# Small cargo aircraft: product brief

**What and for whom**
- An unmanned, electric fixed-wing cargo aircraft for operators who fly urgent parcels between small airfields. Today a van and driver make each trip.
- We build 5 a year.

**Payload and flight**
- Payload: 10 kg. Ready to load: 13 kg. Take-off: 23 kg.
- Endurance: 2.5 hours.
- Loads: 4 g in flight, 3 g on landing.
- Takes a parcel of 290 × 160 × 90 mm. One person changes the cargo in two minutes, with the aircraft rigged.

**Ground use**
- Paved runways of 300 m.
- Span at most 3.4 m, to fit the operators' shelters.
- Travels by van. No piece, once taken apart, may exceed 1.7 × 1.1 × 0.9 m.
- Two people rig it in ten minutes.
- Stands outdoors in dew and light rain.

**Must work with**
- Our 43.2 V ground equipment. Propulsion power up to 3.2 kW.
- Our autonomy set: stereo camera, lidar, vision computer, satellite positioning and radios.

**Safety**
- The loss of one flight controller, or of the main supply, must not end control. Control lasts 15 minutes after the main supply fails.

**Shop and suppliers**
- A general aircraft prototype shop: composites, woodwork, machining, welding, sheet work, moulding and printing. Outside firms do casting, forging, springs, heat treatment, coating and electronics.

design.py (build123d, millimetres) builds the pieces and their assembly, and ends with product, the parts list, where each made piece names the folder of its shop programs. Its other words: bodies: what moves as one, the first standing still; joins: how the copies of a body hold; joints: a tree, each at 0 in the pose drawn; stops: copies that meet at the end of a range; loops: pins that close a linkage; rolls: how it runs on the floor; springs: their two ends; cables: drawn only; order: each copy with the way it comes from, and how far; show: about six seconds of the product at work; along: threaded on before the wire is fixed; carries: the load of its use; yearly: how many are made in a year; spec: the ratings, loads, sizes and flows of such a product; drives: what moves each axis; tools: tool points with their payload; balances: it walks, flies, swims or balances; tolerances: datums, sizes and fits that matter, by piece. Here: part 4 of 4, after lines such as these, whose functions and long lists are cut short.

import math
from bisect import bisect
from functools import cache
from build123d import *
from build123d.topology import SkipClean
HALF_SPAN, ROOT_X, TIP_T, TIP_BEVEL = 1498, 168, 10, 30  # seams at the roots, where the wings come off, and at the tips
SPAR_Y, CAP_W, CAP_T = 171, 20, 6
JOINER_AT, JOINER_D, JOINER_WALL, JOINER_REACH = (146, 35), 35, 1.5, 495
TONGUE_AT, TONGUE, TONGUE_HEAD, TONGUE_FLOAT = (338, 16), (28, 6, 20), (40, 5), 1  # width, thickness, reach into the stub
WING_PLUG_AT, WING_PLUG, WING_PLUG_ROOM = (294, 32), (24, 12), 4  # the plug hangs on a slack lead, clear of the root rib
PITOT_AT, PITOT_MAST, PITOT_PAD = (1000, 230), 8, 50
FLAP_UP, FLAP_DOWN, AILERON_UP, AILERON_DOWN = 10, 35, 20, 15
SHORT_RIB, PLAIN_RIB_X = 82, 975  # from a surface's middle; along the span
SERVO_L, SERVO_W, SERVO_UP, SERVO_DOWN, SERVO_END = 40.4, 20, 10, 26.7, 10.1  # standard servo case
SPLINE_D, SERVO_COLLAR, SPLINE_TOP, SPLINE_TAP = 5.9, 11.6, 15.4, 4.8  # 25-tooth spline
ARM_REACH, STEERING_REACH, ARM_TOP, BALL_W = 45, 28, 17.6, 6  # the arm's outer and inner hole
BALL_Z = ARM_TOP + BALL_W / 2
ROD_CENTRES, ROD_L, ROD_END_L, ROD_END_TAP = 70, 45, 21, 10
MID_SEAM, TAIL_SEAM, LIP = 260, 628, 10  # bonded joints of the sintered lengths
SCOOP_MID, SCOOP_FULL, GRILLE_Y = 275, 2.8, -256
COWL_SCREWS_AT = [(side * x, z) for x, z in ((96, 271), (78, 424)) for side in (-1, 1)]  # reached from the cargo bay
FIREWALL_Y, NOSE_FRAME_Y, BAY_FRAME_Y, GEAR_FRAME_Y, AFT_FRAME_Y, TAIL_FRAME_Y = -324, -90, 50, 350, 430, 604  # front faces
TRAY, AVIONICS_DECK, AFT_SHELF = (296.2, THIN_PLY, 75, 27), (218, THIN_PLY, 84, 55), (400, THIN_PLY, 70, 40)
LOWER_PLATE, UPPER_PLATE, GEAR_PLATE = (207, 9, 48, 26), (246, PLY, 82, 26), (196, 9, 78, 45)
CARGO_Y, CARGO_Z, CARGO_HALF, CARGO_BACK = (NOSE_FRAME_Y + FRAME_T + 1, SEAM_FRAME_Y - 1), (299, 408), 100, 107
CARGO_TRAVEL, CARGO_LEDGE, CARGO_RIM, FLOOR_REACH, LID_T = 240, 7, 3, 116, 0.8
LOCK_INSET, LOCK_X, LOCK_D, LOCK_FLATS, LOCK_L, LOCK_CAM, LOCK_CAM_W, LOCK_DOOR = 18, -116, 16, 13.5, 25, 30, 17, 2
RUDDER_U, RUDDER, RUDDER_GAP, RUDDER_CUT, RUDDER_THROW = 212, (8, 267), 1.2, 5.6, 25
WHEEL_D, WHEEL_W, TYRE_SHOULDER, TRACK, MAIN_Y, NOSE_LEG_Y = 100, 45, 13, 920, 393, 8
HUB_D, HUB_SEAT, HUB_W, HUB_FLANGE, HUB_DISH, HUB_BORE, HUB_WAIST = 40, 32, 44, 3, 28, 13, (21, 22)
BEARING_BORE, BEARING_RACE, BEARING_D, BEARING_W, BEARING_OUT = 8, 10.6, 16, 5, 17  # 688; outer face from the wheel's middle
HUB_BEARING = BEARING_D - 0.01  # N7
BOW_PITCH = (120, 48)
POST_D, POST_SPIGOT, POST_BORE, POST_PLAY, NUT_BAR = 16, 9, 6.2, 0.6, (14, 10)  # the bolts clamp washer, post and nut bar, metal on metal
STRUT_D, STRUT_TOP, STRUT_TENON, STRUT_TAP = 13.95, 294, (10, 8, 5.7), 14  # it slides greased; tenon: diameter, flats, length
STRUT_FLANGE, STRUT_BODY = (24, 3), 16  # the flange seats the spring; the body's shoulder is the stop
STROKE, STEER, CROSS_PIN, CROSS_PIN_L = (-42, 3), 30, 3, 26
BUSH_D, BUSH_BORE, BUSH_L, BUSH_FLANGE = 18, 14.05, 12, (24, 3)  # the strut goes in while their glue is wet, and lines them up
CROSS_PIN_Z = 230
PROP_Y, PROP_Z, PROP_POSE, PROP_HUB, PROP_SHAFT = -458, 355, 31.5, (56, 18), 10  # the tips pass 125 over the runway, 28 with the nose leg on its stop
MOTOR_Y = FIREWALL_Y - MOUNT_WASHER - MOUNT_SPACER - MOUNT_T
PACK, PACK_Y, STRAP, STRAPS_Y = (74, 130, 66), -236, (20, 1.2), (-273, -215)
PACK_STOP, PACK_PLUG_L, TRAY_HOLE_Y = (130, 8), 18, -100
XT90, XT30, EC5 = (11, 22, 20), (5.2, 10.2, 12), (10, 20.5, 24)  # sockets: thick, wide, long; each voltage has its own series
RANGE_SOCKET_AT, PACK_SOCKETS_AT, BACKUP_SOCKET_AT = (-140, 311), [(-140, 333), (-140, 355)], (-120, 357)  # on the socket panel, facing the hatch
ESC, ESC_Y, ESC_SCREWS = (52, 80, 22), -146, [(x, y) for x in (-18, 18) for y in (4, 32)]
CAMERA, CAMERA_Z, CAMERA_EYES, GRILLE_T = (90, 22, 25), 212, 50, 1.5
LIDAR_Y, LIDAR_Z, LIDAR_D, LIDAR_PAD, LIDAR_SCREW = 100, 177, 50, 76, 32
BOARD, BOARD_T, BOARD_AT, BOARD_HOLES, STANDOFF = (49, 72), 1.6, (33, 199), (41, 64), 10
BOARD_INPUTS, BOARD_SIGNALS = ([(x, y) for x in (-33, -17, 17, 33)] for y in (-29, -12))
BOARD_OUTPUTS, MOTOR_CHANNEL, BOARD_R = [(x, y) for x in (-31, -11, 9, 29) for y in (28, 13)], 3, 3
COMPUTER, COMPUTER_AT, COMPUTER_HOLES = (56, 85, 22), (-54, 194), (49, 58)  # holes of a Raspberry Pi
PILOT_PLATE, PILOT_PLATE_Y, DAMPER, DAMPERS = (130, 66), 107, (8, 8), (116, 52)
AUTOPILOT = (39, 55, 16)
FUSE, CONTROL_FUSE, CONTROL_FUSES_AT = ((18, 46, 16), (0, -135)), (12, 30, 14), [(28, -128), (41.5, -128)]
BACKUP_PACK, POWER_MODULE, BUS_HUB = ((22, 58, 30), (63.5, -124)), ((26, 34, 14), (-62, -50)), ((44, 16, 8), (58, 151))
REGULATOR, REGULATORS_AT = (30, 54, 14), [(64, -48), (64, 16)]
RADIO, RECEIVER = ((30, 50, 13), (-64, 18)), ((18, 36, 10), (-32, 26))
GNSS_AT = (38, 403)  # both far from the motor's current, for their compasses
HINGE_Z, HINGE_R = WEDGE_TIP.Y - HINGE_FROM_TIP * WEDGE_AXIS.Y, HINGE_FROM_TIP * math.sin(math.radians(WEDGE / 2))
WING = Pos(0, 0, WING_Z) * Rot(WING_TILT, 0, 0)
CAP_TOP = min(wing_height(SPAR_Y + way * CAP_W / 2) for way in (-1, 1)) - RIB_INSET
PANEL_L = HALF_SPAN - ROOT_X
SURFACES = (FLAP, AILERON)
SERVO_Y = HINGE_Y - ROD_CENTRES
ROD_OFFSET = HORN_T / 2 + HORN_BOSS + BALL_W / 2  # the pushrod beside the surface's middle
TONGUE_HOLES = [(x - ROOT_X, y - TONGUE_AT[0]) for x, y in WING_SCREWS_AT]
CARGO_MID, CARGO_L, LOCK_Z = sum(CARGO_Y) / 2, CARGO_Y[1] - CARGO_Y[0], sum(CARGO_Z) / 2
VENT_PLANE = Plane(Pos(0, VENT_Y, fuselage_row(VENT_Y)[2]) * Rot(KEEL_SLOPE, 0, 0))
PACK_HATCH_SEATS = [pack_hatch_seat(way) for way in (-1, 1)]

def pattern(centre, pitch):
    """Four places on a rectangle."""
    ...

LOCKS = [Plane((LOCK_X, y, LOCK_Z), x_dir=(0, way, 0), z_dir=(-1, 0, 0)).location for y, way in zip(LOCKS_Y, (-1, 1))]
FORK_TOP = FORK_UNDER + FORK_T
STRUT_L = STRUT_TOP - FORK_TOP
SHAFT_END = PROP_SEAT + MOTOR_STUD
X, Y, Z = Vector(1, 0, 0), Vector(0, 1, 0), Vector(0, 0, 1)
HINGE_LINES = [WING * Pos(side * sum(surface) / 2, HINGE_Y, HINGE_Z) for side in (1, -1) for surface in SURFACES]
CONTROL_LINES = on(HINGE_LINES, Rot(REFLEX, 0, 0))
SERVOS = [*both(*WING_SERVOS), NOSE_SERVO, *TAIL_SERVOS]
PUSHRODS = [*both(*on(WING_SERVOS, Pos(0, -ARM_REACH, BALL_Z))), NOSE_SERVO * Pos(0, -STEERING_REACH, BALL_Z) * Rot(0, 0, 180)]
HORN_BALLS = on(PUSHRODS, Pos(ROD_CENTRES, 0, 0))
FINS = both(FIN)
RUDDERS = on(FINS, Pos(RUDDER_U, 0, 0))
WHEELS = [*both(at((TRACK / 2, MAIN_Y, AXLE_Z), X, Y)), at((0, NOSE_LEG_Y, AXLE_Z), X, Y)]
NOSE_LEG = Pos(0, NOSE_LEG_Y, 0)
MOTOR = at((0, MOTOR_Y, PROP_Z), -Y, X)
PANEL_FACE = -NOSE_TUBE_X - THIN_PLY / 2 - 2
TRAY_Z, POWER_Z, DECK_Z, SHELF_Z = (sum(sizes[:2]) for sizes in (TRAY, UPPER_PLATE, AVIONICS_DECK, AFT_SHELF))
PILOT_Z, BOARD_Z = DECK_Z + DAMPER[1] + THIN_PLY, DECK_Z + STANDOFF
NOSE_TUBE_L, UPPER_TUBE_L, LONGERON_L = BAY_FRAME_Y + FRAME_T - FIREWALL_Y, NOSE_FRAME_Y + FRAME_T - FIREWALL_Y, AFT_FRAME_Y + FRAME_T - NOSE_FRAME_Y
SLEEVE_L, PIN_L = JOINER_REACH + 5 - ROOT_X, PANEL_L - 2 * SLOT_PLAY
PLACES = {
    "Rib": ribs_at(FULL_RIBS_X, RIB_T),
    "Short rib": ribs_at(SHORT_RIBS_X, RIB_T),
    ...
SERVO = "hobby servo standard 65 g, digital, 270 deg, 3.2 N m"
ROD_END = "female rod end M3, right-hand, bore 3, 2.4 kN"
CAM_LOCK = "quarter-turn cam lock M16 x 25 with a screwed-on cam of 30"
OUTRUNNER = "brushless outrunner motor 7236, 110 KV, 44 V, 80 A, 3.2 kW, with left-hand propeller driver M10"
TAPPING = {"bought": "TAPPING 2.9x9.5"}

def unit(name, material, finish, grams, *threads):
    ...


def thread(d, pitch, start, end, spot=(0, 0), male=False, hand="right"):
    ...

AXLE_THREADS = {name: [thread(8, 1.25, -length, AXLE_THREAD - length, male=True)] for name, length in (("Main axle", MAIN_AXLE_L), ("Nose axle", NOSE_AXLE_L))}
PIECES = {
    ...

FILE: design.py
    "Motor rotor": unit(OUTRUNNER, "aluminium", "black paint", 400, thread(10, 1.5, SHAFT_END, SHAFT_END - 22, male=True, hand="left"), thread(4, 0.7, SHAFT_END, SHAFT_END - 12, hand="left")),
    "Propeller nut": unit("hexagon nut M10, left-hand", "mild steel", "zinc steel", 9.3, thread(10, 1.5, 0, 8.4, hand="left")),
    "Spinner screw": unit("socket cap screw M4 x 12, left-hand", "mild steel", "blackened steel", 2, thread(4, 0.7, 0, -12, male=True, hand="left")),
    "Tyre": unit("model aircraft tyre 100 x 45, hollow rubber", "rubber", "#4a4a4c rubber", 85),
    "Servo case": unit(SERVO, "PA6", "black plastic", 63.8),
    "Servo output": unit(SERVO, "brass", "brass", 1.2, thread(3, 0.5, SPLINE_TOP, SPLINE_TOP - SPLINE_TAP)),
    "Servo arm": unit("aluminium servo arm, 25-tooth spline, M3 at 28 and 45", "aluminium", "aluminium", 5.5, *[thread(3, 0.5, ARM_TOP, ARM_TOP - 4, (reach, 0)) for reach in (STEERING_REACH, ARM_REACH)]),
    "Servo coupler": unit("slit clamping shaft coupler, 25-tooth spline to D-shaft 5", "aluminium", "aluminium", 4),
    "Rod end": unit(ROD_END, "zinc steel", "zinc steel", 4.5, thread(3, 0.5, -ROD_END_L, ROD_END_TAP - ROD_END_L)),
    "Rod end ball": unit(ROD_END, "bearing steel", "chrome", 1.5),
    "Lock barrel": unit(CAM_LOCK, "zinc die-cast", "chrome", 16.6, thread(LOCK_D, 1, 0, -LOCK_L, male=True)),
    "Lock plug": unit(CAM_LOCK, "zinc die-cast", "zinc steel", 14),
    "Lock cam": unit(CAM_LOCK, "zinc steel", "zinc steel", 7.3),
    "Lock nut": unit(CAM_LOCK, "zinc steel", "zinc steel", 2.2, thread(LOCK_D, 1, 0, 2.5)),
    "Cargo pad": unit("self-adhesive foam pad 20 x 20 x 22", "foam", "black foam", 1),
    "Wing socket": unit("keyed wing socket, 12 poles, 7 A a pole", "PA6", "black plastic", 5),
    "Wing plug": unit("keyed wing plug, 12 poles, 7 A a pole", "PA6", "black plastic", 4),
    "Bow rubber": unit("rubber washer 9 x 18 x 3, EPDM 80 Shore", "rubber", "black rubber", 0.7),
    "Bow washer": unit("large or penny washer ISO7093 M6, 18 x 1.6, zinc steel", "mild steel", "zinc steel", 2.79),
    "Battery pack": unit("lithium-ion battery pack 6S3P, 21.6 V 15 Ah 100 A, with protection board and thermistor", "lithium-ion cells", "#27488f plastic", 1300),
    "Battery strap": {**unit("hook-and-loop strap 20 x 500", "webbing", "black fabric", 10), "flexible": True},
    "Motor controller": unit("brushless speed controller 12S, 60 V 120 A", "aluminium", "black paint", 150, *[thread(3, 0.5, ESC[2], ESC[2] - 6, spot) for spot in ESC_SCREWS]),
    "Fuse": unit("bolt-down fuse 58 V 80 A in its holder", "PA6", "black plastic", 20),
    "Control fuse": unit("blade fuse 58 V 15 A in its holder", "PA6", "black plastic", 6),
    "Pack socket": unit("XT90 panel socket, 90 A", "PA6", "yellow plastic", 7),
    "Pack plug": unit("XT90-S anti-spark plug on the pack's leads, 90 A", "PA6", "yellow plastic", 8),
    "Range socket": unit("EC5 panel socket, 120 A", "PA6", "blue plastic", 7),
    "Backup pack": unit("lithium-polymer battery pack 3S, 11.1 V 0.85 Ah 20 A, with protection board and thermistor", "lithium-polymer cells", "#27488f plastic", 78),
    "Backup socket": unit("XT30 panel socket, 30 A", "PA6", "yellow plastic", 1.5),
    "Backup plug": unit("XT30 plug on the backup pack's leads, 30 A", "PA6", "yellow plastic", 2),
    "Power module": unit("current sensor 60 V 120 A with CAN output and a supply of 12 V 4 A", "aluminium", "black paint", 28),
    "Regulator": unit("dual supply, 9 to 60 V in, 7.4 V 10 A (20 A peak) and 5.2 V 5 A out, adjustable, with ideal diodes", "aluminium", "aluminium", 42),
    "Arming socket": unit("XT90-S anti-spark socket, 90 A", "PA6", "yellow plastic", 8),
    "Arming plug": unit("XT90 arming plug with its bridge, 90 A", "PA6", "red plastic", 14),
    "Autopilot": unit("autopilot with two inertial units, barometer, two power inputs and two CAN ports, 5 V 2.5 W", "aluminium", "black paint", 45),
    "Bus hub": unit("passive hub for two CAN buses, latching plugs, with a fuse on each 5 V outlet", "ABS", "black plastic", 9),
    "Computer": unit("vision computer in a finned case, 12 V 15 W", "aluminium", "black paint", 140, *[thread(3, 0.5, 0, 6, spot) for spot in pattern((0, 0), COMPUTER_HOLES)]),
    "GNSS receiver": unit("RTK satellite receiver with aerial and compass, CAN, 5 V 1 W", "ABS", "black plastic", 36),
    "Radio": unit("encrypted telemetry radio with aerial, CAN, 5 V 4 W", "aluminium", "black paint", 30),
    "Receiver": unit("pilot's radio receiver, CAN, 5 V 0.5 W", "ABS", "black plastic", 12),
    "Stereo camera": unit("stereo depth camera, 5 V 3.5 W", "aluminium", "black paint", 72),
    "Lidar": unit("all-round lidar, 12 V 6 W", "aluminium", "black plastic", 130),
    "Pitot probe": unit("pitot probe with pressure sensor, CAN, 5 V 0.3 W", "aluminium", "aluminium", 18),
    "Damper": unit("rubber buffer mount 8 x 8 M3, two tapped holes", "rubber", "black rubber", 1.2, thread(3, 0.5, 0, DAMPER[1] / 2), thread(3, 0.5, DAMPER[1], DAMPER[1] / 2)),
    "Standoff": unit("hexagon standoff M3 x 10, female-female, 5.5 across flats, brass", "brass", "brass", 1.8, thread(3, 0.5, 0, STANDOFF / 2), thread(3, 0.5, STANDOFF, STANDOFF / 2)),
    "Mount spacer": unit("aluminium round spacer M4 x 10, plain, outside 8", "aluminium", "plain aluminium", 0.97),
    "Mount washer": unit("large or penny washer ISO7093 M4, 12 x 1, zinc steel", "mild steel", "zinc steel", 0.77),
    "Fork washer": unit("large or penny washer ISO7093 M5, 15 x 1, zinc steel", "mild steel", "zinc steel", 1.21),
    **dict.fromkeys(("Cover screw", "Servo screw", "Hatch screw", "Lidar screw"), TAPPING),
    **{name: {"bought": size} for size, names in {
        "BEARING 688": ("Bearing inner", "Bearing outer"), "INSERT M4x6": ("Cowl insert", "Bracket insert"), "ISO2338 3x26": ("Cross pin",), "ROD M3x45": ("Pushrod",),
        "ISO4762 M3x10": ("Arm screw", "Pinch screw"), "ISO4762 M3x16": ("Horn screw",), "ISO4762 M4x10": ("Motor screw", "Cowl screw"),
        "ISO4762 M4x14": ("Wing screw",), "ISO4762 M4x30": ("Mount bolt",), "ISO4762 M6x60": ("Bow bolt",), "ISO7380 M3x5": ("Spline screw",), "ISO7380 M3x6": ("Deck screw", "Plate screw"), "ISO7380 M3x8": ("Controller screw",),
        "ISO7380 M4x8": ("Bracket screw", "Battery hatch screw"), "ISO7380 M5x12": ("Fork screw, thread lock",), "ISO4032 M3": ("Jam nut",), "ISO10511 M3": ("Horn nut", "Pinch nut"), "ISO10511 M4": ("Mount nut",),
        "ISO7040 M8": ("Axle nut",), "ISO7089 M10": ("Propeller washer",),
    }.items() for name in names},
}
# The propeller nut and all machine screws without a lock nut go in with medium thread lock; those of the wings and the battery hatch have a nylon patch.
for name, threads in {
    **AXLE_THREADS,
    "Nose strut": [thread(5, 0.8, -STRUT_TENON[2], STRUT_TAP - STRUT_TENON[2])],
    "Wing tongue": [thread(4, 0.7, 0, TONGUE[1], spot) for spot in TONGUE_HOLES],
    "Nut bar": [thread(6, 1, 0, NUT_BAR[1], (0, way * BOW_PITCH[1] / 2)) for way in (-1, 1)],
}.items():
    PIECES[name]["threads"] = threads


def every(*names):
    """All copies of these pieces."""
    return [f"{name}-{k + 1}" for name in names for k in range(len(PLACES.get(name, [None])))]


def share(k, parts, *names):
    """The copies of these pieces that belong to the k-th of so many wings, surfaces, servos or wheels."""
    return [copy for name in names for each in [len(PLACES[name]) // parts] for copy in every(name)[k * each : (k + 1) * each]]


def joined(how, firsts, seconds):
    return [[a, b, how] for a in firsts for b in seconds]


def point(place, *local):
    return [round(v, 3) for v in (place * Pos(*local)).position]


def way(place, local=Z):
    return [round(v, 6) for v in (place * Pos(local)).position - place.position]


def put(copies, direction=None, travel=0):
    return {"put": copies, "from": list(direction), "travel": travel} if travel else {"put": copies}


def lead(copies, *moves):
    """Copies that come in by several straight moves, given from their place outward."""
    return {"put": copies, "path": [[round(v, 3) for v in Vector(move)] for move in moves]}


def group(name, steps, direction, travel):
    return [{"group": name, "steps": steps}, put([f"@{name}"], direction, travel)]


def hinge(name, base, place, axis, limits=None, **words):
    return {"name": name, "type": "hinge", "on": base, "moves": name, "at": point(place), "axis": list(axis), **({"range": list(limits)} if limits else {}), **words}


SIDES = ("left", "right")
CONTROLS = [f"{side} {surface}" for side in SIDES for surface in ("flap", "aileron")] + ["steering"]
RUDDERVATORS = [f"{side} ruddervator" for side in SIDES]
WHEEL_NAMES, LOCK_NAMES = ("left wheel", "right wheel", "nose wheel"), ("front lock", "rear lock")
WING_UP, WING_AFT = Vector(way(WING)), Vector(way(WING, Y))
BODIES, JOINS, JOINTS, LOOPS = {"airframe": []}, [], [], []


def surface_copies(k):
    """Skin, comb and rear spar of the k-th flap or aileron."""
    return [f"{('Flap', 'Aileron')[k % 2]} {part}-{k // 2 + 1}" for part in ("skin", "comb", "spar")]


# ---------------------------------------------------------------- what moves
for k, name in enumerate(CONTROLS):
    balls = share(k, 5, "Rod end ball")
    BODIES[f"{name} servo"] = [f"Servo output-{k + 1}", balls[0], *share(k, 5, "Servo arm", "Spline screw", "Arm screw")]
    BODIES[f"{name} pushrod"] = share(k, 5, "Rod end", "Jam nut", "Pushrod")
    BODIES[name] = [balls[1], *share(k, 5, "Horn screw", "Horn nut")]
    if name == "steering":
        BODIES[name] += every("Steering arm", "Cross pin")
        JOINTS.append(hinge(name, "airframe", NOSE_LEG * Pos(0, 0, CROSS_PIN_Z), Z, (-STEER, STEER)))
    else:
        BODIES[name] += [*surface_copies(k)[:2], *share(k, 4, "Surface rib", "Horn")]
        JOINTS.append(hinge(name, "airframe", HINGE_LINES[k], -X, (-AILERON_UP, AILERON_DOWN) if k % 2 else (-FLAP_UP, FLAP_DOWN)))
    JOINTS.append(hinge(f"{name} servo", "airframe", SERVOS[k] * Pos(0, 0, SERVO_COLLAR), way(SERVOS[k])))
    JOINTS.append(hinge(f"{name} pushrod", f"{name} servo", PUSHRODS[k], way(SERVOS[k])))
    LOOPS.append({"between": [f"{name} pushrod", name], "at": point(HORN_BALLS[k]), "axis": way(SERVOS[k])})
for k, name in enumerate(RUDDERVATORS):
    BODIES[name] = [f"Servo output-{k + 6}", *share(k, 2, "Servo coupler", "Pinch screw", "Pinch nut", "Rudder shaft", "Ruddervator")]
    JOINTS.append(hinge(name, "airframe", RUDDERS[k], way(RUDDERS[k]), (-RUDDER_THROW, RUDDER_THROW)))
    JOINS += [[f"Rudder shaft-{k + 1}", f"Ruddervator-{k + 1}", "glue"], *joined("clamp", share(k, 2, "Servo coupler"), [f"Rudder shaft-{k + 1}", f"Servo output-{k + 6}"])]
BODIES["propeller"] = every("Motor rotor", "Backplate", "Propeller", "Propeller washer", "Propeller nut", "Spinner", "Spinner screw")
BODIES["nose leg"] = [*every("Nose strut", "Nose fork", "Fork washer", "Fork screw, thread lock", "Nose axle"), "Wheel collar-3", "Wheel collar-4", *share(2, 3, "Bearing inner", "Bearing spacer", "Axle nut")]
BODIES["cargo module"] = every("Cargo box", "Cargo floor", "Cargo divider", "Cargo lid", "Lock barrel", "Lock nut")
JOINTS += [
    hinge("propeller", "airframe", MOTOR, Y),
    {"name": "nose leg", "type": "slide", "on": "steering", "moves": "nose leg", "at": point(NOSE_LEG, 0, 0, CROSS_PIN_Z), "axis": list(Z), "range": list(STROKE), "holds_by": "load", "lifted": True},
    {"name": "cargo module", "type": "slide", "on": "airframe", "moves": "cargo module", "at": [0, CARGO_MID, CARGO_Z[0]], "axis": list(-X), "range": [0, CARGO_TRAVEL], "comes_out": True, "after": dict.fromkeys(LOCK_NAMES, 90)},
]
for k, name in enumerate(WHEEL_NAMES):
    BODIES[name] = share(k, 3, "Hub", "Tyre", "Bearing outer")
    JOINTS.append(hinge(name, "nose leg" if k == 2 else "airframe", WHEELS[k], X))
    # the bearings go in with retaining compound: the outboard one to its shoulder, the inboard one to the spacer
    JOINS += joined("press", [f"Hub-{k + 1}"], share(k, 3, "Bearing outer")) + [[f"Tyre-{k + 1}", f"Hub-{k + 1}", "glue"]]
for k, name in enumerate(LOCK_NAMES):
    BODIES[name] = share(k, 2, "Lock plug", "Lock cam")
    JOINTS.append(hinge(name, "cargo module", LOCKS[k], -X, (0, 90), holds_by=share(k, 2, "Lock barrel", "Lock plug")))

# ---------------------------------------------------------------- what is bonded
for k, side in enumerate(SIDES):
    skin, fin_copy = every(f"{side.title()} wing skin", f"{side.title()} fin")
    ribs = share(k, 2, "Root rib", "Rib", "Short rib")
    JOINS += joined("glue", ribs, [skin, *share(k, 2, "Spar web")]) + joined("glue", share(k, 2, "Spar cap"), [skin, *share(k, 2, "Spar web", "Root rib")])
    JOINS += joined("glue", share(k, 2, "Rib doubler"), [*share(k, 2, "Spar web", "Sleeve"), share(k, 2, "Short rib")[0]])
    JOINS += joined("glue", share(k, 2, "Sleeve", "Wing tongue"), ribs[:1]) + joined("glue", share(k, 2, "Sleeve"), ribs[1:2])
    JOINS += joined("glue", share(k, 2, "Servo frame", "Flap spar", "Aileron spar"), [skin]) + joined("glue", every(f"{side.title()} wing tip"), share(k, 2, "Rib")[-1:])
    JOINS += joined("glue", share(k, 2, "Fuselage rib"), [*every("Front body", "Rear body", "Joiner", "Rear joiner"), *share(k, 2, "Wing socket", "Tongue block")])
    JOINS += joined("glue", share(k, 2, "Fin rod", "Rear fin rod"), [fin_copy, "Tail cone-1"]) + joined("glue", [fin_copy], ["Tail cone-1", f"Tip pin-{k + 1}"])
for k in range(4):
    skin, strip, spar = surface_copies(k)
    JOINS += joined("glue", share(k, 4, "Surface rib"), [skin, strip]) + joined("glue", share(k, 4, "Horn"), share(k, 4, "Surface rib")[-1:])
    JOINS += joined("glue", share(k, 4, "Hinge", "Short rib"), [spar])
# fuse holders, the backup pack, cased electronics and cargo pads are held by foam tape, which peels off
for first, others in {
    "Front body": ("Nose frame", "Bay frame", "Seam frame", "Roof beam", "Cargo pad", "Rear body"),
    "Rear body": ("Seam frame", "Gear frame", "Aft frame", "Tail frame", "Tail cone"),
    "Firewall": ("Battery tray", "Nose tube", "Upper nose tube"),
    "Nose frame": ("Battery tray", "Tray web", "Roof beam", "Lower plate", "Upper plate", "Nose tube", "Upper nose tube", "Longeron"),
    "Bay frame": ("Lower plate", "Upper plate", "Nose tube", "Longeron"),
    "Seam frame": ("Longeron", "Roof beam"),
    "Gear frame": ("Gear plate", "Aft shelf", "Longeron"),
    "Aft frame": ("Gear plate", "Aft shelf", "Longeron"),
    "Joiner": ("Roof beam",),
    "Grille": ("Cowl", "Stereo camera"),
    "Battery tray": ("Battery stop", "Tray web", "Fuse", "Control fuse", "Backup pack"),
    "Upper plate": ("Power module", "Regulator", "Radio", "Receiver"),
    "Aft shelf": ("GNSS receiver",),
    "Autopilot plate": ("Autopilot",),
    "Avionics deck": ("Bus hub",),
    "Lower plate": ("Arming socket",),
    "Leg web": ("Lower plate", "Upper plate", "Bay frame"),
    "Gear plate": ("Nut bar",),
    "Cargo box": ("Cargo floor",),
    "Pitot pad": ("Left wing skin", "Pitot probe"),
}.items():
    JOINS += joined("glue", every(first), every(*others))
JOINS += [
    ["Cargo rail-1", "Nose frame-1", "glue"], ["Cargo rail-2", "Seam frame-1", "glue"], *joined("glue", every("Pack socket", "Range socket", "Backup socket"), ["Tray web-2"]),
    ["Cargo lid-1", "Cargo box-1", "rests"], *joined("rests", every("Cargo divider"), ["Cargo floor-1"]),
    ["Strut bush-1", "Lower plate-1", "glue"], ["Strut bush-2", "Upper plate-1", "glue"], ["Cross pin-1", "Steering arm-1", "glue"],
    *([f"Deck bracket-{k + 1}", ("Bay frame-1", "Seam frame-1")[k // 2], "glue"] for k in range(4)),
    # plugs hold by their sprung contacts and pull out by hand
    *([plug, plug.replace("plug", "socket"), "press"] for plug in every("Arming plug", "Backup plug", "Pack plug", "Wing plug")),
    # knurled inserts are melted in
    *joined("press", every("Cowl insert"), ["Cowl-1"]), *([f"Bracket insert-{k + 1}", f"Deck bracket-{k + 1}", "press"] for k in range(4)),
    # hook-and-loop straps, drawn tight
    *joined("tie", every("Battery strap"), every("Battery pack", "Battery tray")),
]


# ---------------------------------------------------------------- order of assembly
def servo_copies(k):
    return share(k, 7, "Servo case", "Servo output")


def linkage_steps(k):
    rod, out = Vector(way(PUSHRODS[k], X)), Vector(way(PUSHRODS[k]))
    ends, balls, nuts = (share(k, 5, name) for name in ("Rod end", "Rod end ball", "Jam nut"))
    steps = [put(share(k, 5, "Pushrod"))]
    for end, ball, jam, sense in zip(ends, balls, nuts, (-1, 1)):
        steps += [put([jam], rod * sense, 15), put([end, ball], rod * sense, 15)]
    reach = lead([f"@{CONTROLS[k]} linkage"], out * 5, X * 60) if k == 4 else put([f"@{CONTROLS[k]} linkage"], out, 20)
    return [{"group": f"{CONTROLS[k]} linkage", "steps": steps}, reach, put(share(k, 5, "Arm screw", "Horn screw"), out, 30), put(share(k, 5, "Horn nut"), -out, 25)]


def surface_steps(k):
    skin, strip, _ = surface_copies(k)
    out, up = X * (1, -1)[k // 2], Vector(way(CONTROL_LINES[k]))
    # the rolled skin is sprung open and closed over the glued ribs, not slid along them
    surface = [put([strip]), put(share(k, 4, "Surface rib"), up, 15), put([skin], out, 500), put(share(k, 4, "Horn"), -up, 40)]
    return [put(share(k, 4, "Hinge"), WING_AFT, 30), *group(CONTROLS[k], surface, WING_AFT, 150)]


def drive_steps(k):
    cover = f"{SIDES[k // 2].title()} servo cover-{k % 2 + 1}"
    out = X * (1, -1)[k // 2]
    servo = group(f"{CONTROLS[k]} servo", [put(servo_copies(k)), put(share(k, 5, "Servo arm"), out, 10), put(share(k, 5, "Spline screw"), out, 10)], WING_UP, 60)
    return [
        *group(f"{CONTROLS[k]} cover", [put([cover]), *servo, put(share(k, 7, "Servo screw"), out, 40)], -WING_UP, 45),
        put(share(k, 4, "Cover screw"), -WING_UP, 15),
        *linkage_steps(k),
    ]


def wing_steps(k):
    out, side = X * (1, -1)[k], SIDES[k].title()
    lower, upper = share(k, 2, "Spar cap")
    steps = [
        put(share(k, 2, "Spar web")), put(share(k, 2, "Root rib", "Rib", "Short rib"), -WING_UP, 70),
        put(share(k, 2, "Rib doubler") + every("Pitot pad")[k:], -WING_UP, 70), put([lower], -WING_UP, 15), put([upper], WING_UP, 15),
        put(share(k, 2, "Sleeve"), -out, SLEEVE_L + 10), put(share(k, 2, "Flap spar", "Aileron spar"), WING_AFT, 140), lead(share(k, 2, "Wing tongue"), out * 35, WING_UP * 70),
        # the rolled skin is sprung open and closed over the glued frame, not slid along it
        put(every(f"{side} wing skin"), out, PANEL_L + 10), put(every(f"{side} wing tip"), out, 20),
        put(share(k, 2, "Servo frame") + every("Pitot probe")[k:], -WING_UP, 20), *surface_steps(2 * k), *surface_steps(2 * k + 1),
        put(share(k, 2, "Hinge pin"), -out, PANEL_L + 10), *drive_steps(2 * k), *drive_steps(2 * k + 1),
    ]
    return [put(share(k, 2, "Wing plug"), out, 15), *group(f"{SIDES[k]} wing", steps, out, JOINER_REACH - ROOT_X + 10), put(share(k, 2, "Wing screw"), -WING_UP, 40)]


def tail_steps(k):
    span, chord, key = Vector(way(FINS[k])), Vector(way(FINS[k], X)), Vector(way(PLACES["Pinch screw"][2 * k]))
    fin_steps = [put(every(f"{SIDES[k].title()} fin")), put(share(k, 2, "Ruddervator"), chord, 80), put(share(k, 2, "Rudder shaft"), -span, 70), put(share(k, 2, "Tip pin"), span, 70)]
    servo = [put(servo_copies(5 + k)), put(share(k, 2, "Servo coupler"), span, 10), put(share(k, 2, "Pinch screw"), key, 15), put(share(k, 2, "Pinch nut"), -key, 10)]
    return [
        put(share(k, 2, "Fin rod", "Rear fin rod"), span, 90), *group(f"{SIDES[k]} fin", fin_steps, span, 230),
        {"group": f"{SIDES[k]} tail servo", "steps": servo},
        lead([f"@{SIDES[k]} tail servo"], -span * 26, -span * 20 - Y * 14, -Z * 140), put(share(5 + k, 7, "Servo screw"), -span, 15),
    ]


def wheel_steps(k):
    out = Vector(way(WHEELS[k]))
    outer, inner = zip(share(k, 3, "Bearing outer"), share(k, 3, "Bearing inner"))
    axle_copy = every("Main axle", "Nose axle")[k]
    wheel = [put([f"Hub-{k + 1}"]), put([f"Tyre-{k + 1}"], out, 50), put(list(inner), -out, 15), put(share(k, 3, "Bearing spacer"), out, 40), put(list(outer), out, 15)]
    wheel += [put([axle_copy], out, 90)] if k < 2 else [put(["Wheel collar-4"], out, 20), put([axle_copy], out, 90)]
    return [*group(WHEEL_NAMES[k], [*wheel, put([f"Wheel collar-{k + 1}"], -out, 40)], out, 90), put(share(k, 3, "Axle nut"), -out, 15)]


def bracket_steps(k, way_in):
    return [put(share(k, 2, "Deck bracket"), way_in, 15), put(share(k, 2, "Bracket insert"), Z, 15)]


VENT_OUT, HATCH_OUT = -Vector(way(VENT_PLANE.location)), [Vector(way(seat)) for seat in PACK_HATCH_SEATS]
DOORWAY = -X * 280  # the way out through the drawer's doorway
ORDER = [
    put(["Bay frame-1"]), *bracket_steps(0, Y),
    *group("leg box", [
        put(["Lower plate-1"]), put(every("Arming socket", "Leg web"), Z, 20),
        *group("upper plate", [
            put(["Upper plate-1"]), put(servo_copies(4), -Z, 40), put(share(4, 7, "Servo screw"), -Z, 40), put(["Servo arm-5"], -Z, 10), put(["Spline screw-5"], -Z, 10),
            put(every("Power module", "Regulator", "Radio", "Receiver"), Z, 20),
        ], Z, 40),
    ], -Y, 20),
    *group("nose frame", [put(["Nose frame-1"]), put(["Cargo rail-1"], Y, 10)], -Y, 20),
    put(["Steering arm-1"], X, 110),
    *linkage_steps(4),
    *group("battery tray", [
        put(["Battery tray-1"]), put(["Motor controller-1"], -Z, 20), put(every("Controller screw", "Battery stop", "Tray web", "Fuse", "Control fuse", "Backup pack"), Z, 90),
        put(every("Pack socket", "Range socket", "Backup socket"), -X, 50),
    ], -Y, 20),
    *group("firewall", [
        put(["Motor mount-1"]), put(every("Motor stator", "Motor rotor"), -Y, 20), put(every("Motor screw"), Y, 15), put(every("Mount bolt"), -Y, 110),
        put(every("Mount spacer"), Y, 40), put(share(0, 2, "Mount washer"), Y, 20), put(["Firewall-1"], Y, 30), put(share(1, 2, "Mount washer"), Y, 15), put(every("Mount nut"), Y, 15),
    ], -Y, 40),
    put(every("Nose tube", "Upper nose tube"), -Y, NOSE_TUBE_L + 10),
    put(every("Longeron"), Y, 160), put(every("Roof beam"), Y, 20),
    *group("seam frame", [put(["Seam frame-1"]), put(["Cargo rail-2"], -Y, 10), *bracket_steps(1, -Y)], Y, 220),
    put(["Gear frame-1"], Y, 100),
    *group("gear plate", [put(["Gear plate-1"]), put(every("Nut bar"), Z, 10)], Y, 100),
    *group("aft shelf", [put(["Aft shelf-1"]), put(every("GNSS receiver"), Z, 20)], Y, 100),
    put(["Aft frame-1"], Y, 20),
    put(["Front body-1"], -Y, 760), put(every("Cargo pad"), -X, 280),
    *group("rear body", [put(["Rear body-1"]), put(["Tail frame-1"], Vector(0, -1, -0.1), 380)], Y, 200),
    *(step for k, out in enumerate((X, -X)) for step in group(f"{SIDES[k]} fuselage rib", [
        put(share(k, 2, "Fuselage rib")), put(share(k, 2, "Tongue block"), -out, 10), put(share(k, 2, "Wing socket"), out, 20),
    ], out, 40)),
    put(every("Joiner", "Rear joiner"), X, 700),
    *group("tail", [put(["Tail cone-1"]), *tail_steps(0), *tail_steps(1), put(["Tail hatch-1"], VENT_OUT, 20), put(share(0, 2, "Hatch screw"), VENT_OUT, 15)], Y, 30),
    put(["Lidar-1"], -Z, 30), put(every("Lidar screw"), -Z, 40),
    put(every("Gear post"), -Z, 50), put(share(0, 2, "Bow rubber"), -Z, 20),
    *group("main gear", [put(["Main bow-1"]), *wheel_steps(0), *wheel_steps(1)], -Z, 20),
    put(share(1, 2, "Bow rubber"), -Z, 10), put(every("Bow washer"), -Z, 10), put(every("Bow bolt"), -Z, 65),
    put(["Strut bush-1"], -Z, 40), lead(["Strut bush-2"], Z * 90, DOORWAY),
    *group("nose leg", [
        put(["Nose strut-1"]), put(["Nose fork-1"], -Z, 10), put(["Fork washer-1"], -Z, 5), put(["Fork screw, thread lock-1"], -Z, 20), *wheel_steps(2), put(["Nose spring-1"], Z, STRUT_L + 5),
    ], -Z, 120),
    lead(["Cross pin-1"], Y * 100, Z * 100, DOORWAY),
    put(["Nose hatch-1"], -Z, 25), put(share(1, 2, "Hatch screw"), -Z, 25),
    {"group": "avionics", "steps": [
        put(["Avionics deck-1"]), put(every("Damper", "Standoff", "Computer", "Bus hub"), Z, 20), put(every("Deck screw"), -Z, 15),
        put(every("Autopilot plate", "Servo board"), Z, 30), put(every("Plate screw"), Z, 30), put(every("Autopilot"), Z, 30),
    ]},
    lead(["@avionics"], Z * 110, DOORWAY), lead(every("Bracket screw"), Z * 110, DOORWAY),
    *group("cowl", [
        put(["Cowl-1"]), put(every("Cowl insert")[:4], Y, 15), *(put([copy], out, 15) for copy, out in zip(every("Cowl insert")[4:], HATCH_OUT)),
        *group("camera", [put(["Grille-1"]), put(["Stereo camera-1"], Y, 10)], -Y, 250),
    ], -Y, 420),
    *(lead([copy], Y * 40, X * math.copysign(14, -x), Z * (380 - z), DOORWAY) for copy, (x, z) in zip(every("Cowl screw"), COWL_SCREWS_AT)),
    *wing_steps(0), *wing_steps(1),
    put(["Battery pack-1"], -X, 220), put(["Battery pack-2"], -X, 140),
    {"put": every("Battery strap"), "in_place": "tied"},
    put(every("Pack plug", "Backup plug"), -X, 90),
    put(["Battery hatch-1"], -X, 30), *(put([copy], out, 15) for copy, out in zip(every("Battery hatch screw"), HATCH_OUT)),
    put(["Backplate-1"], -Y, 50), put(["Propeller-1"], -Y, 50), put(["Propeller washer-1"], -Y, 25), put(["Propeller nut-1"], -Y, 25), put(["Spinner-1"], -Y, 50), put(["Spinner screw-1"], -Y, 25),
    # the drawer goes in with both locks open, and they are then turned shut
    *group("cargo module", [
        put(["Cargo box-1"]), put(["Cargo floor-1"], X, 240), lead(every("Lock nut"), X * 40, Z * 80), lead(["Lock cam-1"], Y * 30, Z * 80), lead(["Lock cam-2"], -Y * 30, Z * 80),
        put(every("Lock barrel", "Lock plug"), -X, 55), put(every("Cargo divider"), Z, 120), put(["Cargo lid-1"], Z, 10),
    ], -X, CARGO_TRAVEL + 10),
    put(["Arming plug-1"], -Z, 40),
]


# ---------------------------------------------------------------- wiring
def cable(d, colour, *points):
    points = [Vector(p) for p in points]
    runs = [(b - a).normalized() for a, b in zip(points, points[1:])]
    headings = [runs[0], *((a + b).normalized() for a, b in zip(runs, runs[1:])), runs[-1]]
    return {"d": d, "finish": f"{colour} rubber", "through": [["airframe", [round(v, 1) for v in p], [round(v, 3) for v in h]] for p, h in zip(points, headings)]}


def side_by_side(d, colours, step, points):
    return [cable(d, colour, *[Vector(p) + Vector(step) * (k - (len(colours) - 1) / 2) for p in points]) for k, colour in enumerate(colours)]


def servo_lead(*points):
    """Minus, plus and pulse, AWG 22."""
    return side_by_side(1.6, ("brown", "red", "orange"), (1.2, 1.2, 1.2), points)


def supply_pair(*points):
    """Minus and plus, AWG 16."""
    return side_by_side(2.5, ("black", "red"), (2, 1.5, 1.5), points)


def header(spot):
    """A plug on the servo board, and the way up from it."""
    return [(BOARD_AT[0] + spot[0], BOARD_AT[1] + spot[1], BOARD_Z + BOARD_T + z) for z in (1.4, 22)]


def hub_port(k):
    """The way down into the k-th plug of the bus hub."""
    return [(BUS_HUB[1][0] + 4.5 * (k - 4), BUS_HUB[1][1], DECK_Z + BUS_HUB[0][2] + z) for z in (16, 0)]


def in_wing(side, *points):
    return [point(WING, side * x, y, z) for x, y, z in points]


def up_to_wing(side, x, lane):
    """Aft through the seam frame, then up behind it, tied to the longeron, to the wing's socket."""
    y, z = WING_PLUG_AT[0] + lane, WING_PLUG_AT[1]
    return [(x, MID_SEAM, 268), (side * 88, y, 300), (side * 92, y, 400), *in_wing(side, (122, y, z), (ROOT_X - 16, y, z))]


def wing_cables(side):
    cables = []
    for k, (output, lane) in enumerate(zip(BOARD_OUTPUTS[::side][-2:], (6, 0))):
        y, z = WING_PLUG_AT[0] + lane, WING_PLUG_AT[1]
        base = sum(SURFACES[k]) / 2 + ROD_OFFSET - BALL_Z - SERVO_DOWN
        rise = header(output)
        cables += servo_lead(*rise, *up_to_wing(side, rise[0][0] + side * (6 + lane), lane))
        along = [(x, y, z) for x in (ROOT_X + 12, ROOT_X + 50, SURFACES[k][0] - 40, SURFACES[k][0] + 10)]
        cables += servo_lead(*in_wing(side, *along, (base - 40, 335, 24), (base - 14, SERVO_Y - 3, HINGE_Z + 1), (base, SERVO_Y, HINGE_Z)))
    tail = [point(FINS[side < 0], u, 0, s) for u, s in ((60, -66), (140, -63), (RUDDER_U + SERVO_END - SERVO_L, -62))]
    rise = header(BOARD_OUTPUTS[::side][-3])
    return cables + servo_lead(*rise, (rise[0][0], MID_SEAM, 264), (side * 33, GEAR_FRAME_Y, 310), (side * 33, AFT_FRAME_Y, 345), (side * 36, TAIL_FRAME_Y, 410), *tail)


def down_the_tray(x):
    """Through the tray's hole and the nose frame."""
    return [(x, TRAY_HOLE_Y, TRAY[0] + 2), (x * 1.5, TRAY_HOLE_Y + 2, 278), (x * 2.4, NOSE_FRAME_Y + 4, 268)]


def under_drawer(lane, z=269):
    """Aft through the bay frame, and over the autopilots."""
    return [(lane, BAY_FRAME_Y, z), (lane, PILOT_PLATE_Y, z)]


# Rails: 43.2 V, 80 A: two plugged packs in series, fuse 80 A, current sensor, arming plug, speed controller (120 A), three phases to the motor.
#   The controller holds the phases to 80 A, and to 100 A for seconds. Pulling the arming plug cuts the motor alone; so does the radio's kill channel.
#   The range socket lies across both packs, ahead of the fuse, for a fused 12S battery with an EC5 plug in the drawer; it is plugged in at the packs' state of charge.
#   11.1 V, 20 A: the backup pack, which nothing but the second regulator draws on. It holds controls and radios for 20 minutes if the packs cut out.
#   7.4 V, 10 A (20 A peak) and 5.2 V, 5 A from each of two regulators, each behind a control fuse of 15 A: the first on the packs, the second,
#   set 0.2 V lower to stand by, on the backup pack. Their 7.4 V join on each servo board, behind electronic fuses of 15 A;
#   the two boards feed seven servos (4 A stalled) through 5 A fuses.
#   Each autopilot takes 5.2 V from both, and feeds one of the hub's two buses.
#   12 V, 4 A from the power module: the computer, which feeds the stereo camera and the lidar.
# Signals: both autopilots read both satellite receivers, pitot probe, radio, pilot's receiver, current sensor, computer and each other over the hub.
#   Each sends four pulse channels and a heartbeat to each servo board, whose watchdog passes on the second's only while the first is dead and the
#   second alive: to the flap, aileron, ruddervator and steering servos and to the speed controller. Each wing's leads pass one keyed plug at its root.
#   The left board serves the left surfaces and the steering, the right one the right surfaces and the speed controller.
# A lead that carries signals or the 5.2 and 12 V rails has its return and further cores in one sheath, and is drawn as one
PACK_END, PLUG_END, SOCKET_END, RANGE_END = PACK_Y + PACK[1] / 2, PANEL_FACE - PACK_PLUG_L, PANEL_FACE + XT90[2], PANEL_FACE + EC5[2]
PLUS_Y, MINUS_Y = (RANGE_SOCKET_AT[0] + pole for pole in (-5.5, 5.5))
(_, RANGE_Z), (_, LOW_Z), (_, HIGH_Z), (BACKUP_Y, BACKUP_Z) = RANGE_SOCKET_AT, *PACK_SOCKETS_AT, BACKUP_SOCKET_AT
MINUS, BACKUP_END, FUSE_TOP = (SOCKET_END, MINUS_Y, LOW_Z), PANEL_FACE + XT30[2], TRAY_Z + FUSE[0][2]
ESC_FRONT, ESC_REAR = ESC_Y - ESC[1] / 2, ESC_Y + ESC[1] / 2
REGULATOR_SIDE, REGULATOR_TOP, MODULE_TOP = REGULATORS_AT[0][0] - REGULATOR[0] / 2, POWER_Z + REGULATOR[2], POWER_Z + POWER_MODULE[0][2]
PILOT_X, PILOT_REAR, PILOT_TOP = PLACES["Autopilot"][0].position.X, PILOT_PLATE_Y + AUTOPILOT[1] / 2, PILOT_Z + AUTOPILOT[2]
COMPUTER_FRONT, COMPUTER_SIDE = COMPUTER_AT[1] - COMPUTER[1] / 2, COMPUTER_AT[0] + COMPUTER[0] / 2
CABLES = [
    # the packs' own leads
    *[cable(5, colour, (x, PACK_END, z), (x - 16, -163.5, z), (-66, -163.5, z), (-95, y - 10, LOW_Z - 10), (-86, y, LOW_Z - 1), (PLUG_END, y, LOW_Z))
      for colour, x, y, z in (("red", 20, PLUS_Y, 311), ("black", 30, MINUS_Y, 317))],
    *[cable(5, colour, (-PACK[0] - 0.5, start, 350), (-reach, (start + y) / 2, 353), (PLUG_END, y, HIGH_Z)) for colour, start, y, reach in (("red", -185, PLUS_Y, 93), ("black", -196, MINUS_Y, 102))],
    *supply_pair((BACKUP_PACK[1][0], -148, TRAY_Z + BACKUP_PACK[0][2]), (58, -160, 355), (30, -164, 371), (-66, -163, 371), (-98, -138, 366), (-88, BACKUP_Y, BACKUP_Z + 1), (PLUG_END, BACKUP_Y, BACKUP_Z)),
    # to the motor
    cable(5, "red", (SOCKET_END, PLUS_Y, LOW_Z), (-17, -141, 344), (SOCKET_END, MINUS_Y, HIGH_Z)),
    cable(5, "red", (SOCKET_END, PLUS_Y, HIGH_Z), (-10, -150, 346), (0, -153, FUSE_TOP)),
    cable(5, "red", (RANGE_END, PLUS_Y, RANGE_Z), (-9, -150, RANGE_Z)),
    cable(5, "black", (RANGE_END, MINUS_Y, RANGE_Z), (-16, MINUS_Y, 322), MINUS),
    cable(5, "red", (-2, -122, FUSE_TOP), (-3, -110, 324), *down_the_tray(-4), (-36, -79, 261), (-58, -73, 260), (-62, -67, 259)),

    cable(5, "black", MINUS, (-17, -125, 333), (-10, -107, 322), *down_the_tray(-9.5), (-48, -83, 266), (-68, -76, 263), (-70, -67, 259)),
    cable(5, "red", (-49, -42, 260), (-36, -37, 259), (-30, -33.5, 244), (-30, -33.5, LOWER_PLATE[0] + 18)),
    cable(5, "red", (-30, -22.5, LOWER_PLATE[0] + 18), (-30, -23, 255), (-28, -42, 278), (-29, -70, 274), (-29, -88, 272), (-18, ESC_REAR, 280)),
    cable(5, "black", (-56, -44, MODULE_TOP), (-48, -52, 277), (-36, -70, 274), (-36, -88, 272), (-23, ESC_REAR, 280)),
    *[cable(5, "blue", (x, ESC_FRONT, 278), (x, -250, 278), (x, FIREWALL_Y, 280), (x, MOTOR_Y - 3.5, 303), (x, MOTOR_Y - 3.5, PROP_Z - math.sqrt(30**2 - x**2))) for x in (11, 17, 23)],
    # to the regulators
    cable(2.5, "red", (9, -153, 308), (23, -152, 307), (CONTROL_FUSES_AT[0][0], -143, 306)),
    cable(2.5, "red", (BACKUP_END, BACKUP_Y - 2.5, BACKUP_Z), (10, -128, 352), (CONTROL_FUSES_AT[1][0], -138, TRAY_Z + CONTROL_FUSE[2])),
    *[cable(2.5, colour, *start, *down_the_tray(x), (17 + 1.5 * x, -74, 263), (24 + x, y - 6, 262), (REGULATOR_SIDE, y, 259)) for colour, start, x, y in (
        ("red", [(CONTROL_FUSES_AT[0][0], -113, 309), (18, -104, 312)], 10.5, -62), ("black", [MINUS, (-12, -122, 334), (5, -105, 320)], 8, -56),
        ("red", [(CONTROL_FUSES_AT[1][0], -113, 311), (24, -100, 319)], 5, -4), ("black", [(BACKUP_END, BACKUP_Y + 2.5, BACKUP_Z), (-12, -110, 348), (2, -101, 322)], 2.5, 2),
    )],
    # to the board, the autopilots and the computer
    *[wire for (_, y), lane, back, spot in zip(REGULATORS_AT * 2, (33, 41, 47, 53), (8, 8, 0, 0), BOARD_INPUTS)
      for wire in supply_pair((REGULATOR_SIDE + 6, y + back, REGULATOR_TOP), (27.5 + lane / 2, y + back + 12, 274), *under_drawer(lane), (BOARD_AT[0] + spot[0] + 6, 155, 268), *header(spot)[::-1])],
    *[cable(3, "black", (x, y + 6, REGULATOR_TOP), (x, y + 18, 273), (x - 4, BAY_FRAME_Y, 272), (end + 14 * side, 72, 272), (end, 86, PILOT_TOP + 10), (end, 87, PILOT_TOP))
      for (_, y), lane, port in zip(REGULATORS_AT, (72, 64), (4, -4)) for side in (1, -1) for x, end in [(lane + 2 * side, side * PILOT_X + port)]],
    cable(3, "red", (-68, -40, MODULE_TOP), (-68, -26, 272), *under_drawer(-68, 271), (-66, 138, 246), (-66, COMPUTER_FRONT, 235)),
    # pulses
    *[cable(4, "grey", (x, PILOT_REAR - 12, PILOT_TOP), (0.9 * x + 0.1 * end, PILOT_REAR - 2, 261), (end, BOARD_AT[1] + spot[1] - 11, 264), *header(spot)[::-1])
      for side, shift, spot in zip((-1, 1, -1, 1), (0, 0, 8, 8), BOARD_SIGNALS) for x, end in [(side * PILOT_X - shift, BOARD_AT[0] + spot[0] - 5)]],
    *wing_cables(1), *wing_cables(-1),
    *servo_lead((SERVO_W / 2, -40, 268), (18, -24, 270), *under_drawer(20), (36, 205, 274), *header(BOARD_OUTPUTS[MOTOR_CHANNEL + 1])[::-1]),
    cable(2.5, "orange", (22, ESC_REAR, 279), (31, -88, 273), (28, -40, 274), *under_drawer(26, 273), (23, 195, 272), *header(BOARD_OUTPUTS[MOTOR_CHANNEL])[::-1]),
    # the computer's eyes
    cable(4, "grey", (0, GRILLE_Y + CAMERA[1], CAMERA_Z), (4, -195, 217), (34, -120, 256), (40, -88, 262), (38, -20, 268), (14, 28, 263), *under_drawer(2, 263), (-30, 138, 254), (-36, COMPUTER_FRONT, 238)),
    cable(4, "grey", (0, LIDAR_Y, LIDAR_Z + 22), (0, 112, 208), (-3, 141, 209), (-4, 151, 222), (-11, 155, 236), (COMPUTER_SIDE, 158, 238)),
    # the hub
    *[cable(3, "grey", *run, *hub_port(k)) for k, run in enumerate((
        [(COMPUTER_SIDE, 168, 240), (-10, 160, 250), (24, 151, 256)],
        [(-PILOT_X + 12, PILOT_REAR, 242), (-8, 143, 246), (30, 146, 253)],
        [(PILOT_X + 12, PILOT_REAR - 8, PILOT_TOP), (44, 137, 258)],
        [(RECEIVER[1][0], 38, POWER_Z + RECEIVER[0][2]), (-30, BAY_FRAME_Y, 270), (10, 100, 278), (48, 138, 268)],
        [(RADIO[1][0] + 6, 34, POWER_Z + RADIO[0][2]), (-54, BAY_FRAME_Y, 272), (4, 104, 282), (52, 138, 272)],
        [(-60, -38, MODULE_TOP), (-54, -24, 273), (-44, BAY_FRAME_Y, 272), (8, 96, 286), (57, 138, 276)],
        *([(side * GNSS_AT[0], GNSS_AT[1] - 25, 412), (side * GNSS_AT[0], GEAR_FRAME_Y, 418), (side * 45 + 15, 315, 385), (x, 285, 290), (x, MID_SEAM, 271), (x, 175, 270)] for side, x in ((-1, 72), (1, 77))),
        [*up_to_wing(1, 84, -7)[::-1], (82, 175, 268)],
    ))],
    cable(3, "grey", *in_wing(1, *[(x, WING_PLUG_AT[0] - 7, 32) for x in (ROOT_X + 12, 300, 900, PLAIN_RIB_X)], (PITOT_AT[0] - 3, 265, 32), (PITOT_AT[0], PITOT_AT[1] + 5, 24), (*PITOT_AT, 10))),
]

product = {
    "name": "Fixed-wing cargo UAV",
    "yearly": 5,
    "pieces": PIECES,
    "bodies": BODIES,
    "joins": JOINS,
    "joints": JOINTS,
    "loops": LOOPS,
    "stops": [{"joint": "nose leg", "at": end, "between": ["Nose strut-1", stop]} for end, stop in zip(STROKE, ("Cross pin-1", "Strut bush-1"))],
    "springs": [{"copy": "Nose spring-1", "from": ["nose leg", point(NOSE_LEG, 0, 0, FORK_TOP + STRUT_FLANGE[1])], "to": ["airframe", point(NOSE_LEG, 0, 0, LOWER_PLATE[0] - BUSH_FLANGE[1])]}],
    "drives": [
        {"joint": "propeller", "by": every("Motor stator", "Motor rotor"), "rated": 6.4, "peak": 8.7, "speed": 27000},
        *[{"joint": name, "by": servo_copies(k), "rated": 1.07, "peak": 3.2, "speed": 460} for k, name in enumerate(CONTROLS + RUDDERVATORS)],
    ],
    "tools": [{"on": "Cargo floor-1", "at": [0, CARGO_MID, LOCK_Z], "payload_kg": 10}],
    "carries": [{"on": ["Cargo floor-1"], "newtons": 98}],
    "balances": True,
    "tolerances": {"Hub": {  # N7 seats for bearings of 16
        "general": "ISO 2768-mK", "datums": [[HUB_BORE / 2 + 0.7, 0, BEARING_OUT - BEARING_W], [HUB_BEARING / 2, 0, BEARING_OUT - BEARING_W / 2]],
        "features": [{"at": [HUB_BEARING / 2, 0, side * (BEARING_OUT - BEARING_W / 2)], "size": [-0.013, 0.005], "ra": 1.6} for side in (-1, 1)],
    }},
    "rolls": {"along": list(-Y), "wheels": [[name, f"Tyre-{k + 1}"] for k, name in enumerate(WHEEL_NAMES)]},
    "cables": CABLES,
    "order": ORDER,
    "show": [
        {"move": dict.fromkeys(LOCK_NAMES, 90), "seconds": 0.3},
        {"move": {"cargo module": 160}, "seconds": 0.7},
        {"move": {"cargo module": 0}, "seconds": 0.6},
        {"move": dict.fromkeys(LOCK_NAMES, 0), "seconds": 0.3},
        {"move": {"left aileron": -AILERON_UP, "right aileron": AILERON_DOWN, **dict.fromkeys(RUDDERVATORS, RUDDER_THROW), "steering": STEER, "propeller": 180}, "seconds": 0.7},
        {"move": {"left aileron": AILERON_DOWN, "right aileron": -AILERON_UP, **dict.fromkeys(RUDDERVATORS, -RUDDER_THROW), "steering": -STEER, "propeller": 720}, "seconds": 0.9},
        {"move": {"left aileron": 0, "right aileron": 0, **dict.fromkeys(RUDDERVATORS, 0), "steering": 0, "left flap": FLAP_DOWN, "right flap": FLAP_DOWN, "propeller": 1620}, "seconds": 0.9},
        {"move": {"roll": 900, "left flap": -FLAP_UP / 2, "right flap": -FLAP_UP / 2, "left ruddervator": 20, "right ruddervator": -20, "propeller": 4320}, "seconds": 2},
    ],
    # The balance point lies 100 behind the leading edge empty and 94 loaded, the neutral point of wing and tail at 133, with fuselage and propeller at 120.
    # The reflexed wing trims itself at cruise. The flaps trim it together with the ruddervators; fully down they are the brake of the landing run.
    # The motor turns 3800 rpm standing (150 N, at its 80 A) and 4150 at 20 m/s (68 N, 60 A).
    "spec": {
        "grams": 13000,
        "volts": 43.2, "watts": 3200, "run_hours": 2.5,
        "loads": [  # 4 g in flight, 3 g on landing
            {"on": "Cargo floor-1", "newtons": 392},
            {"on": "Spar cap-2", "newtons": 360, "way": list(Z), "at": point(WING, ROOT_X + 0.45 * PANEL_L, SPAR_Y, CAP_TOP)},
            {"on": "Gear plate-1", "newtons": 720},
            {"on": "Lower plate-1", "newtons": 480, "way": list(Z), "at": [0, NOSE_LEG_Y, LOWER_PLATE[0]]},
        ],
    },
}
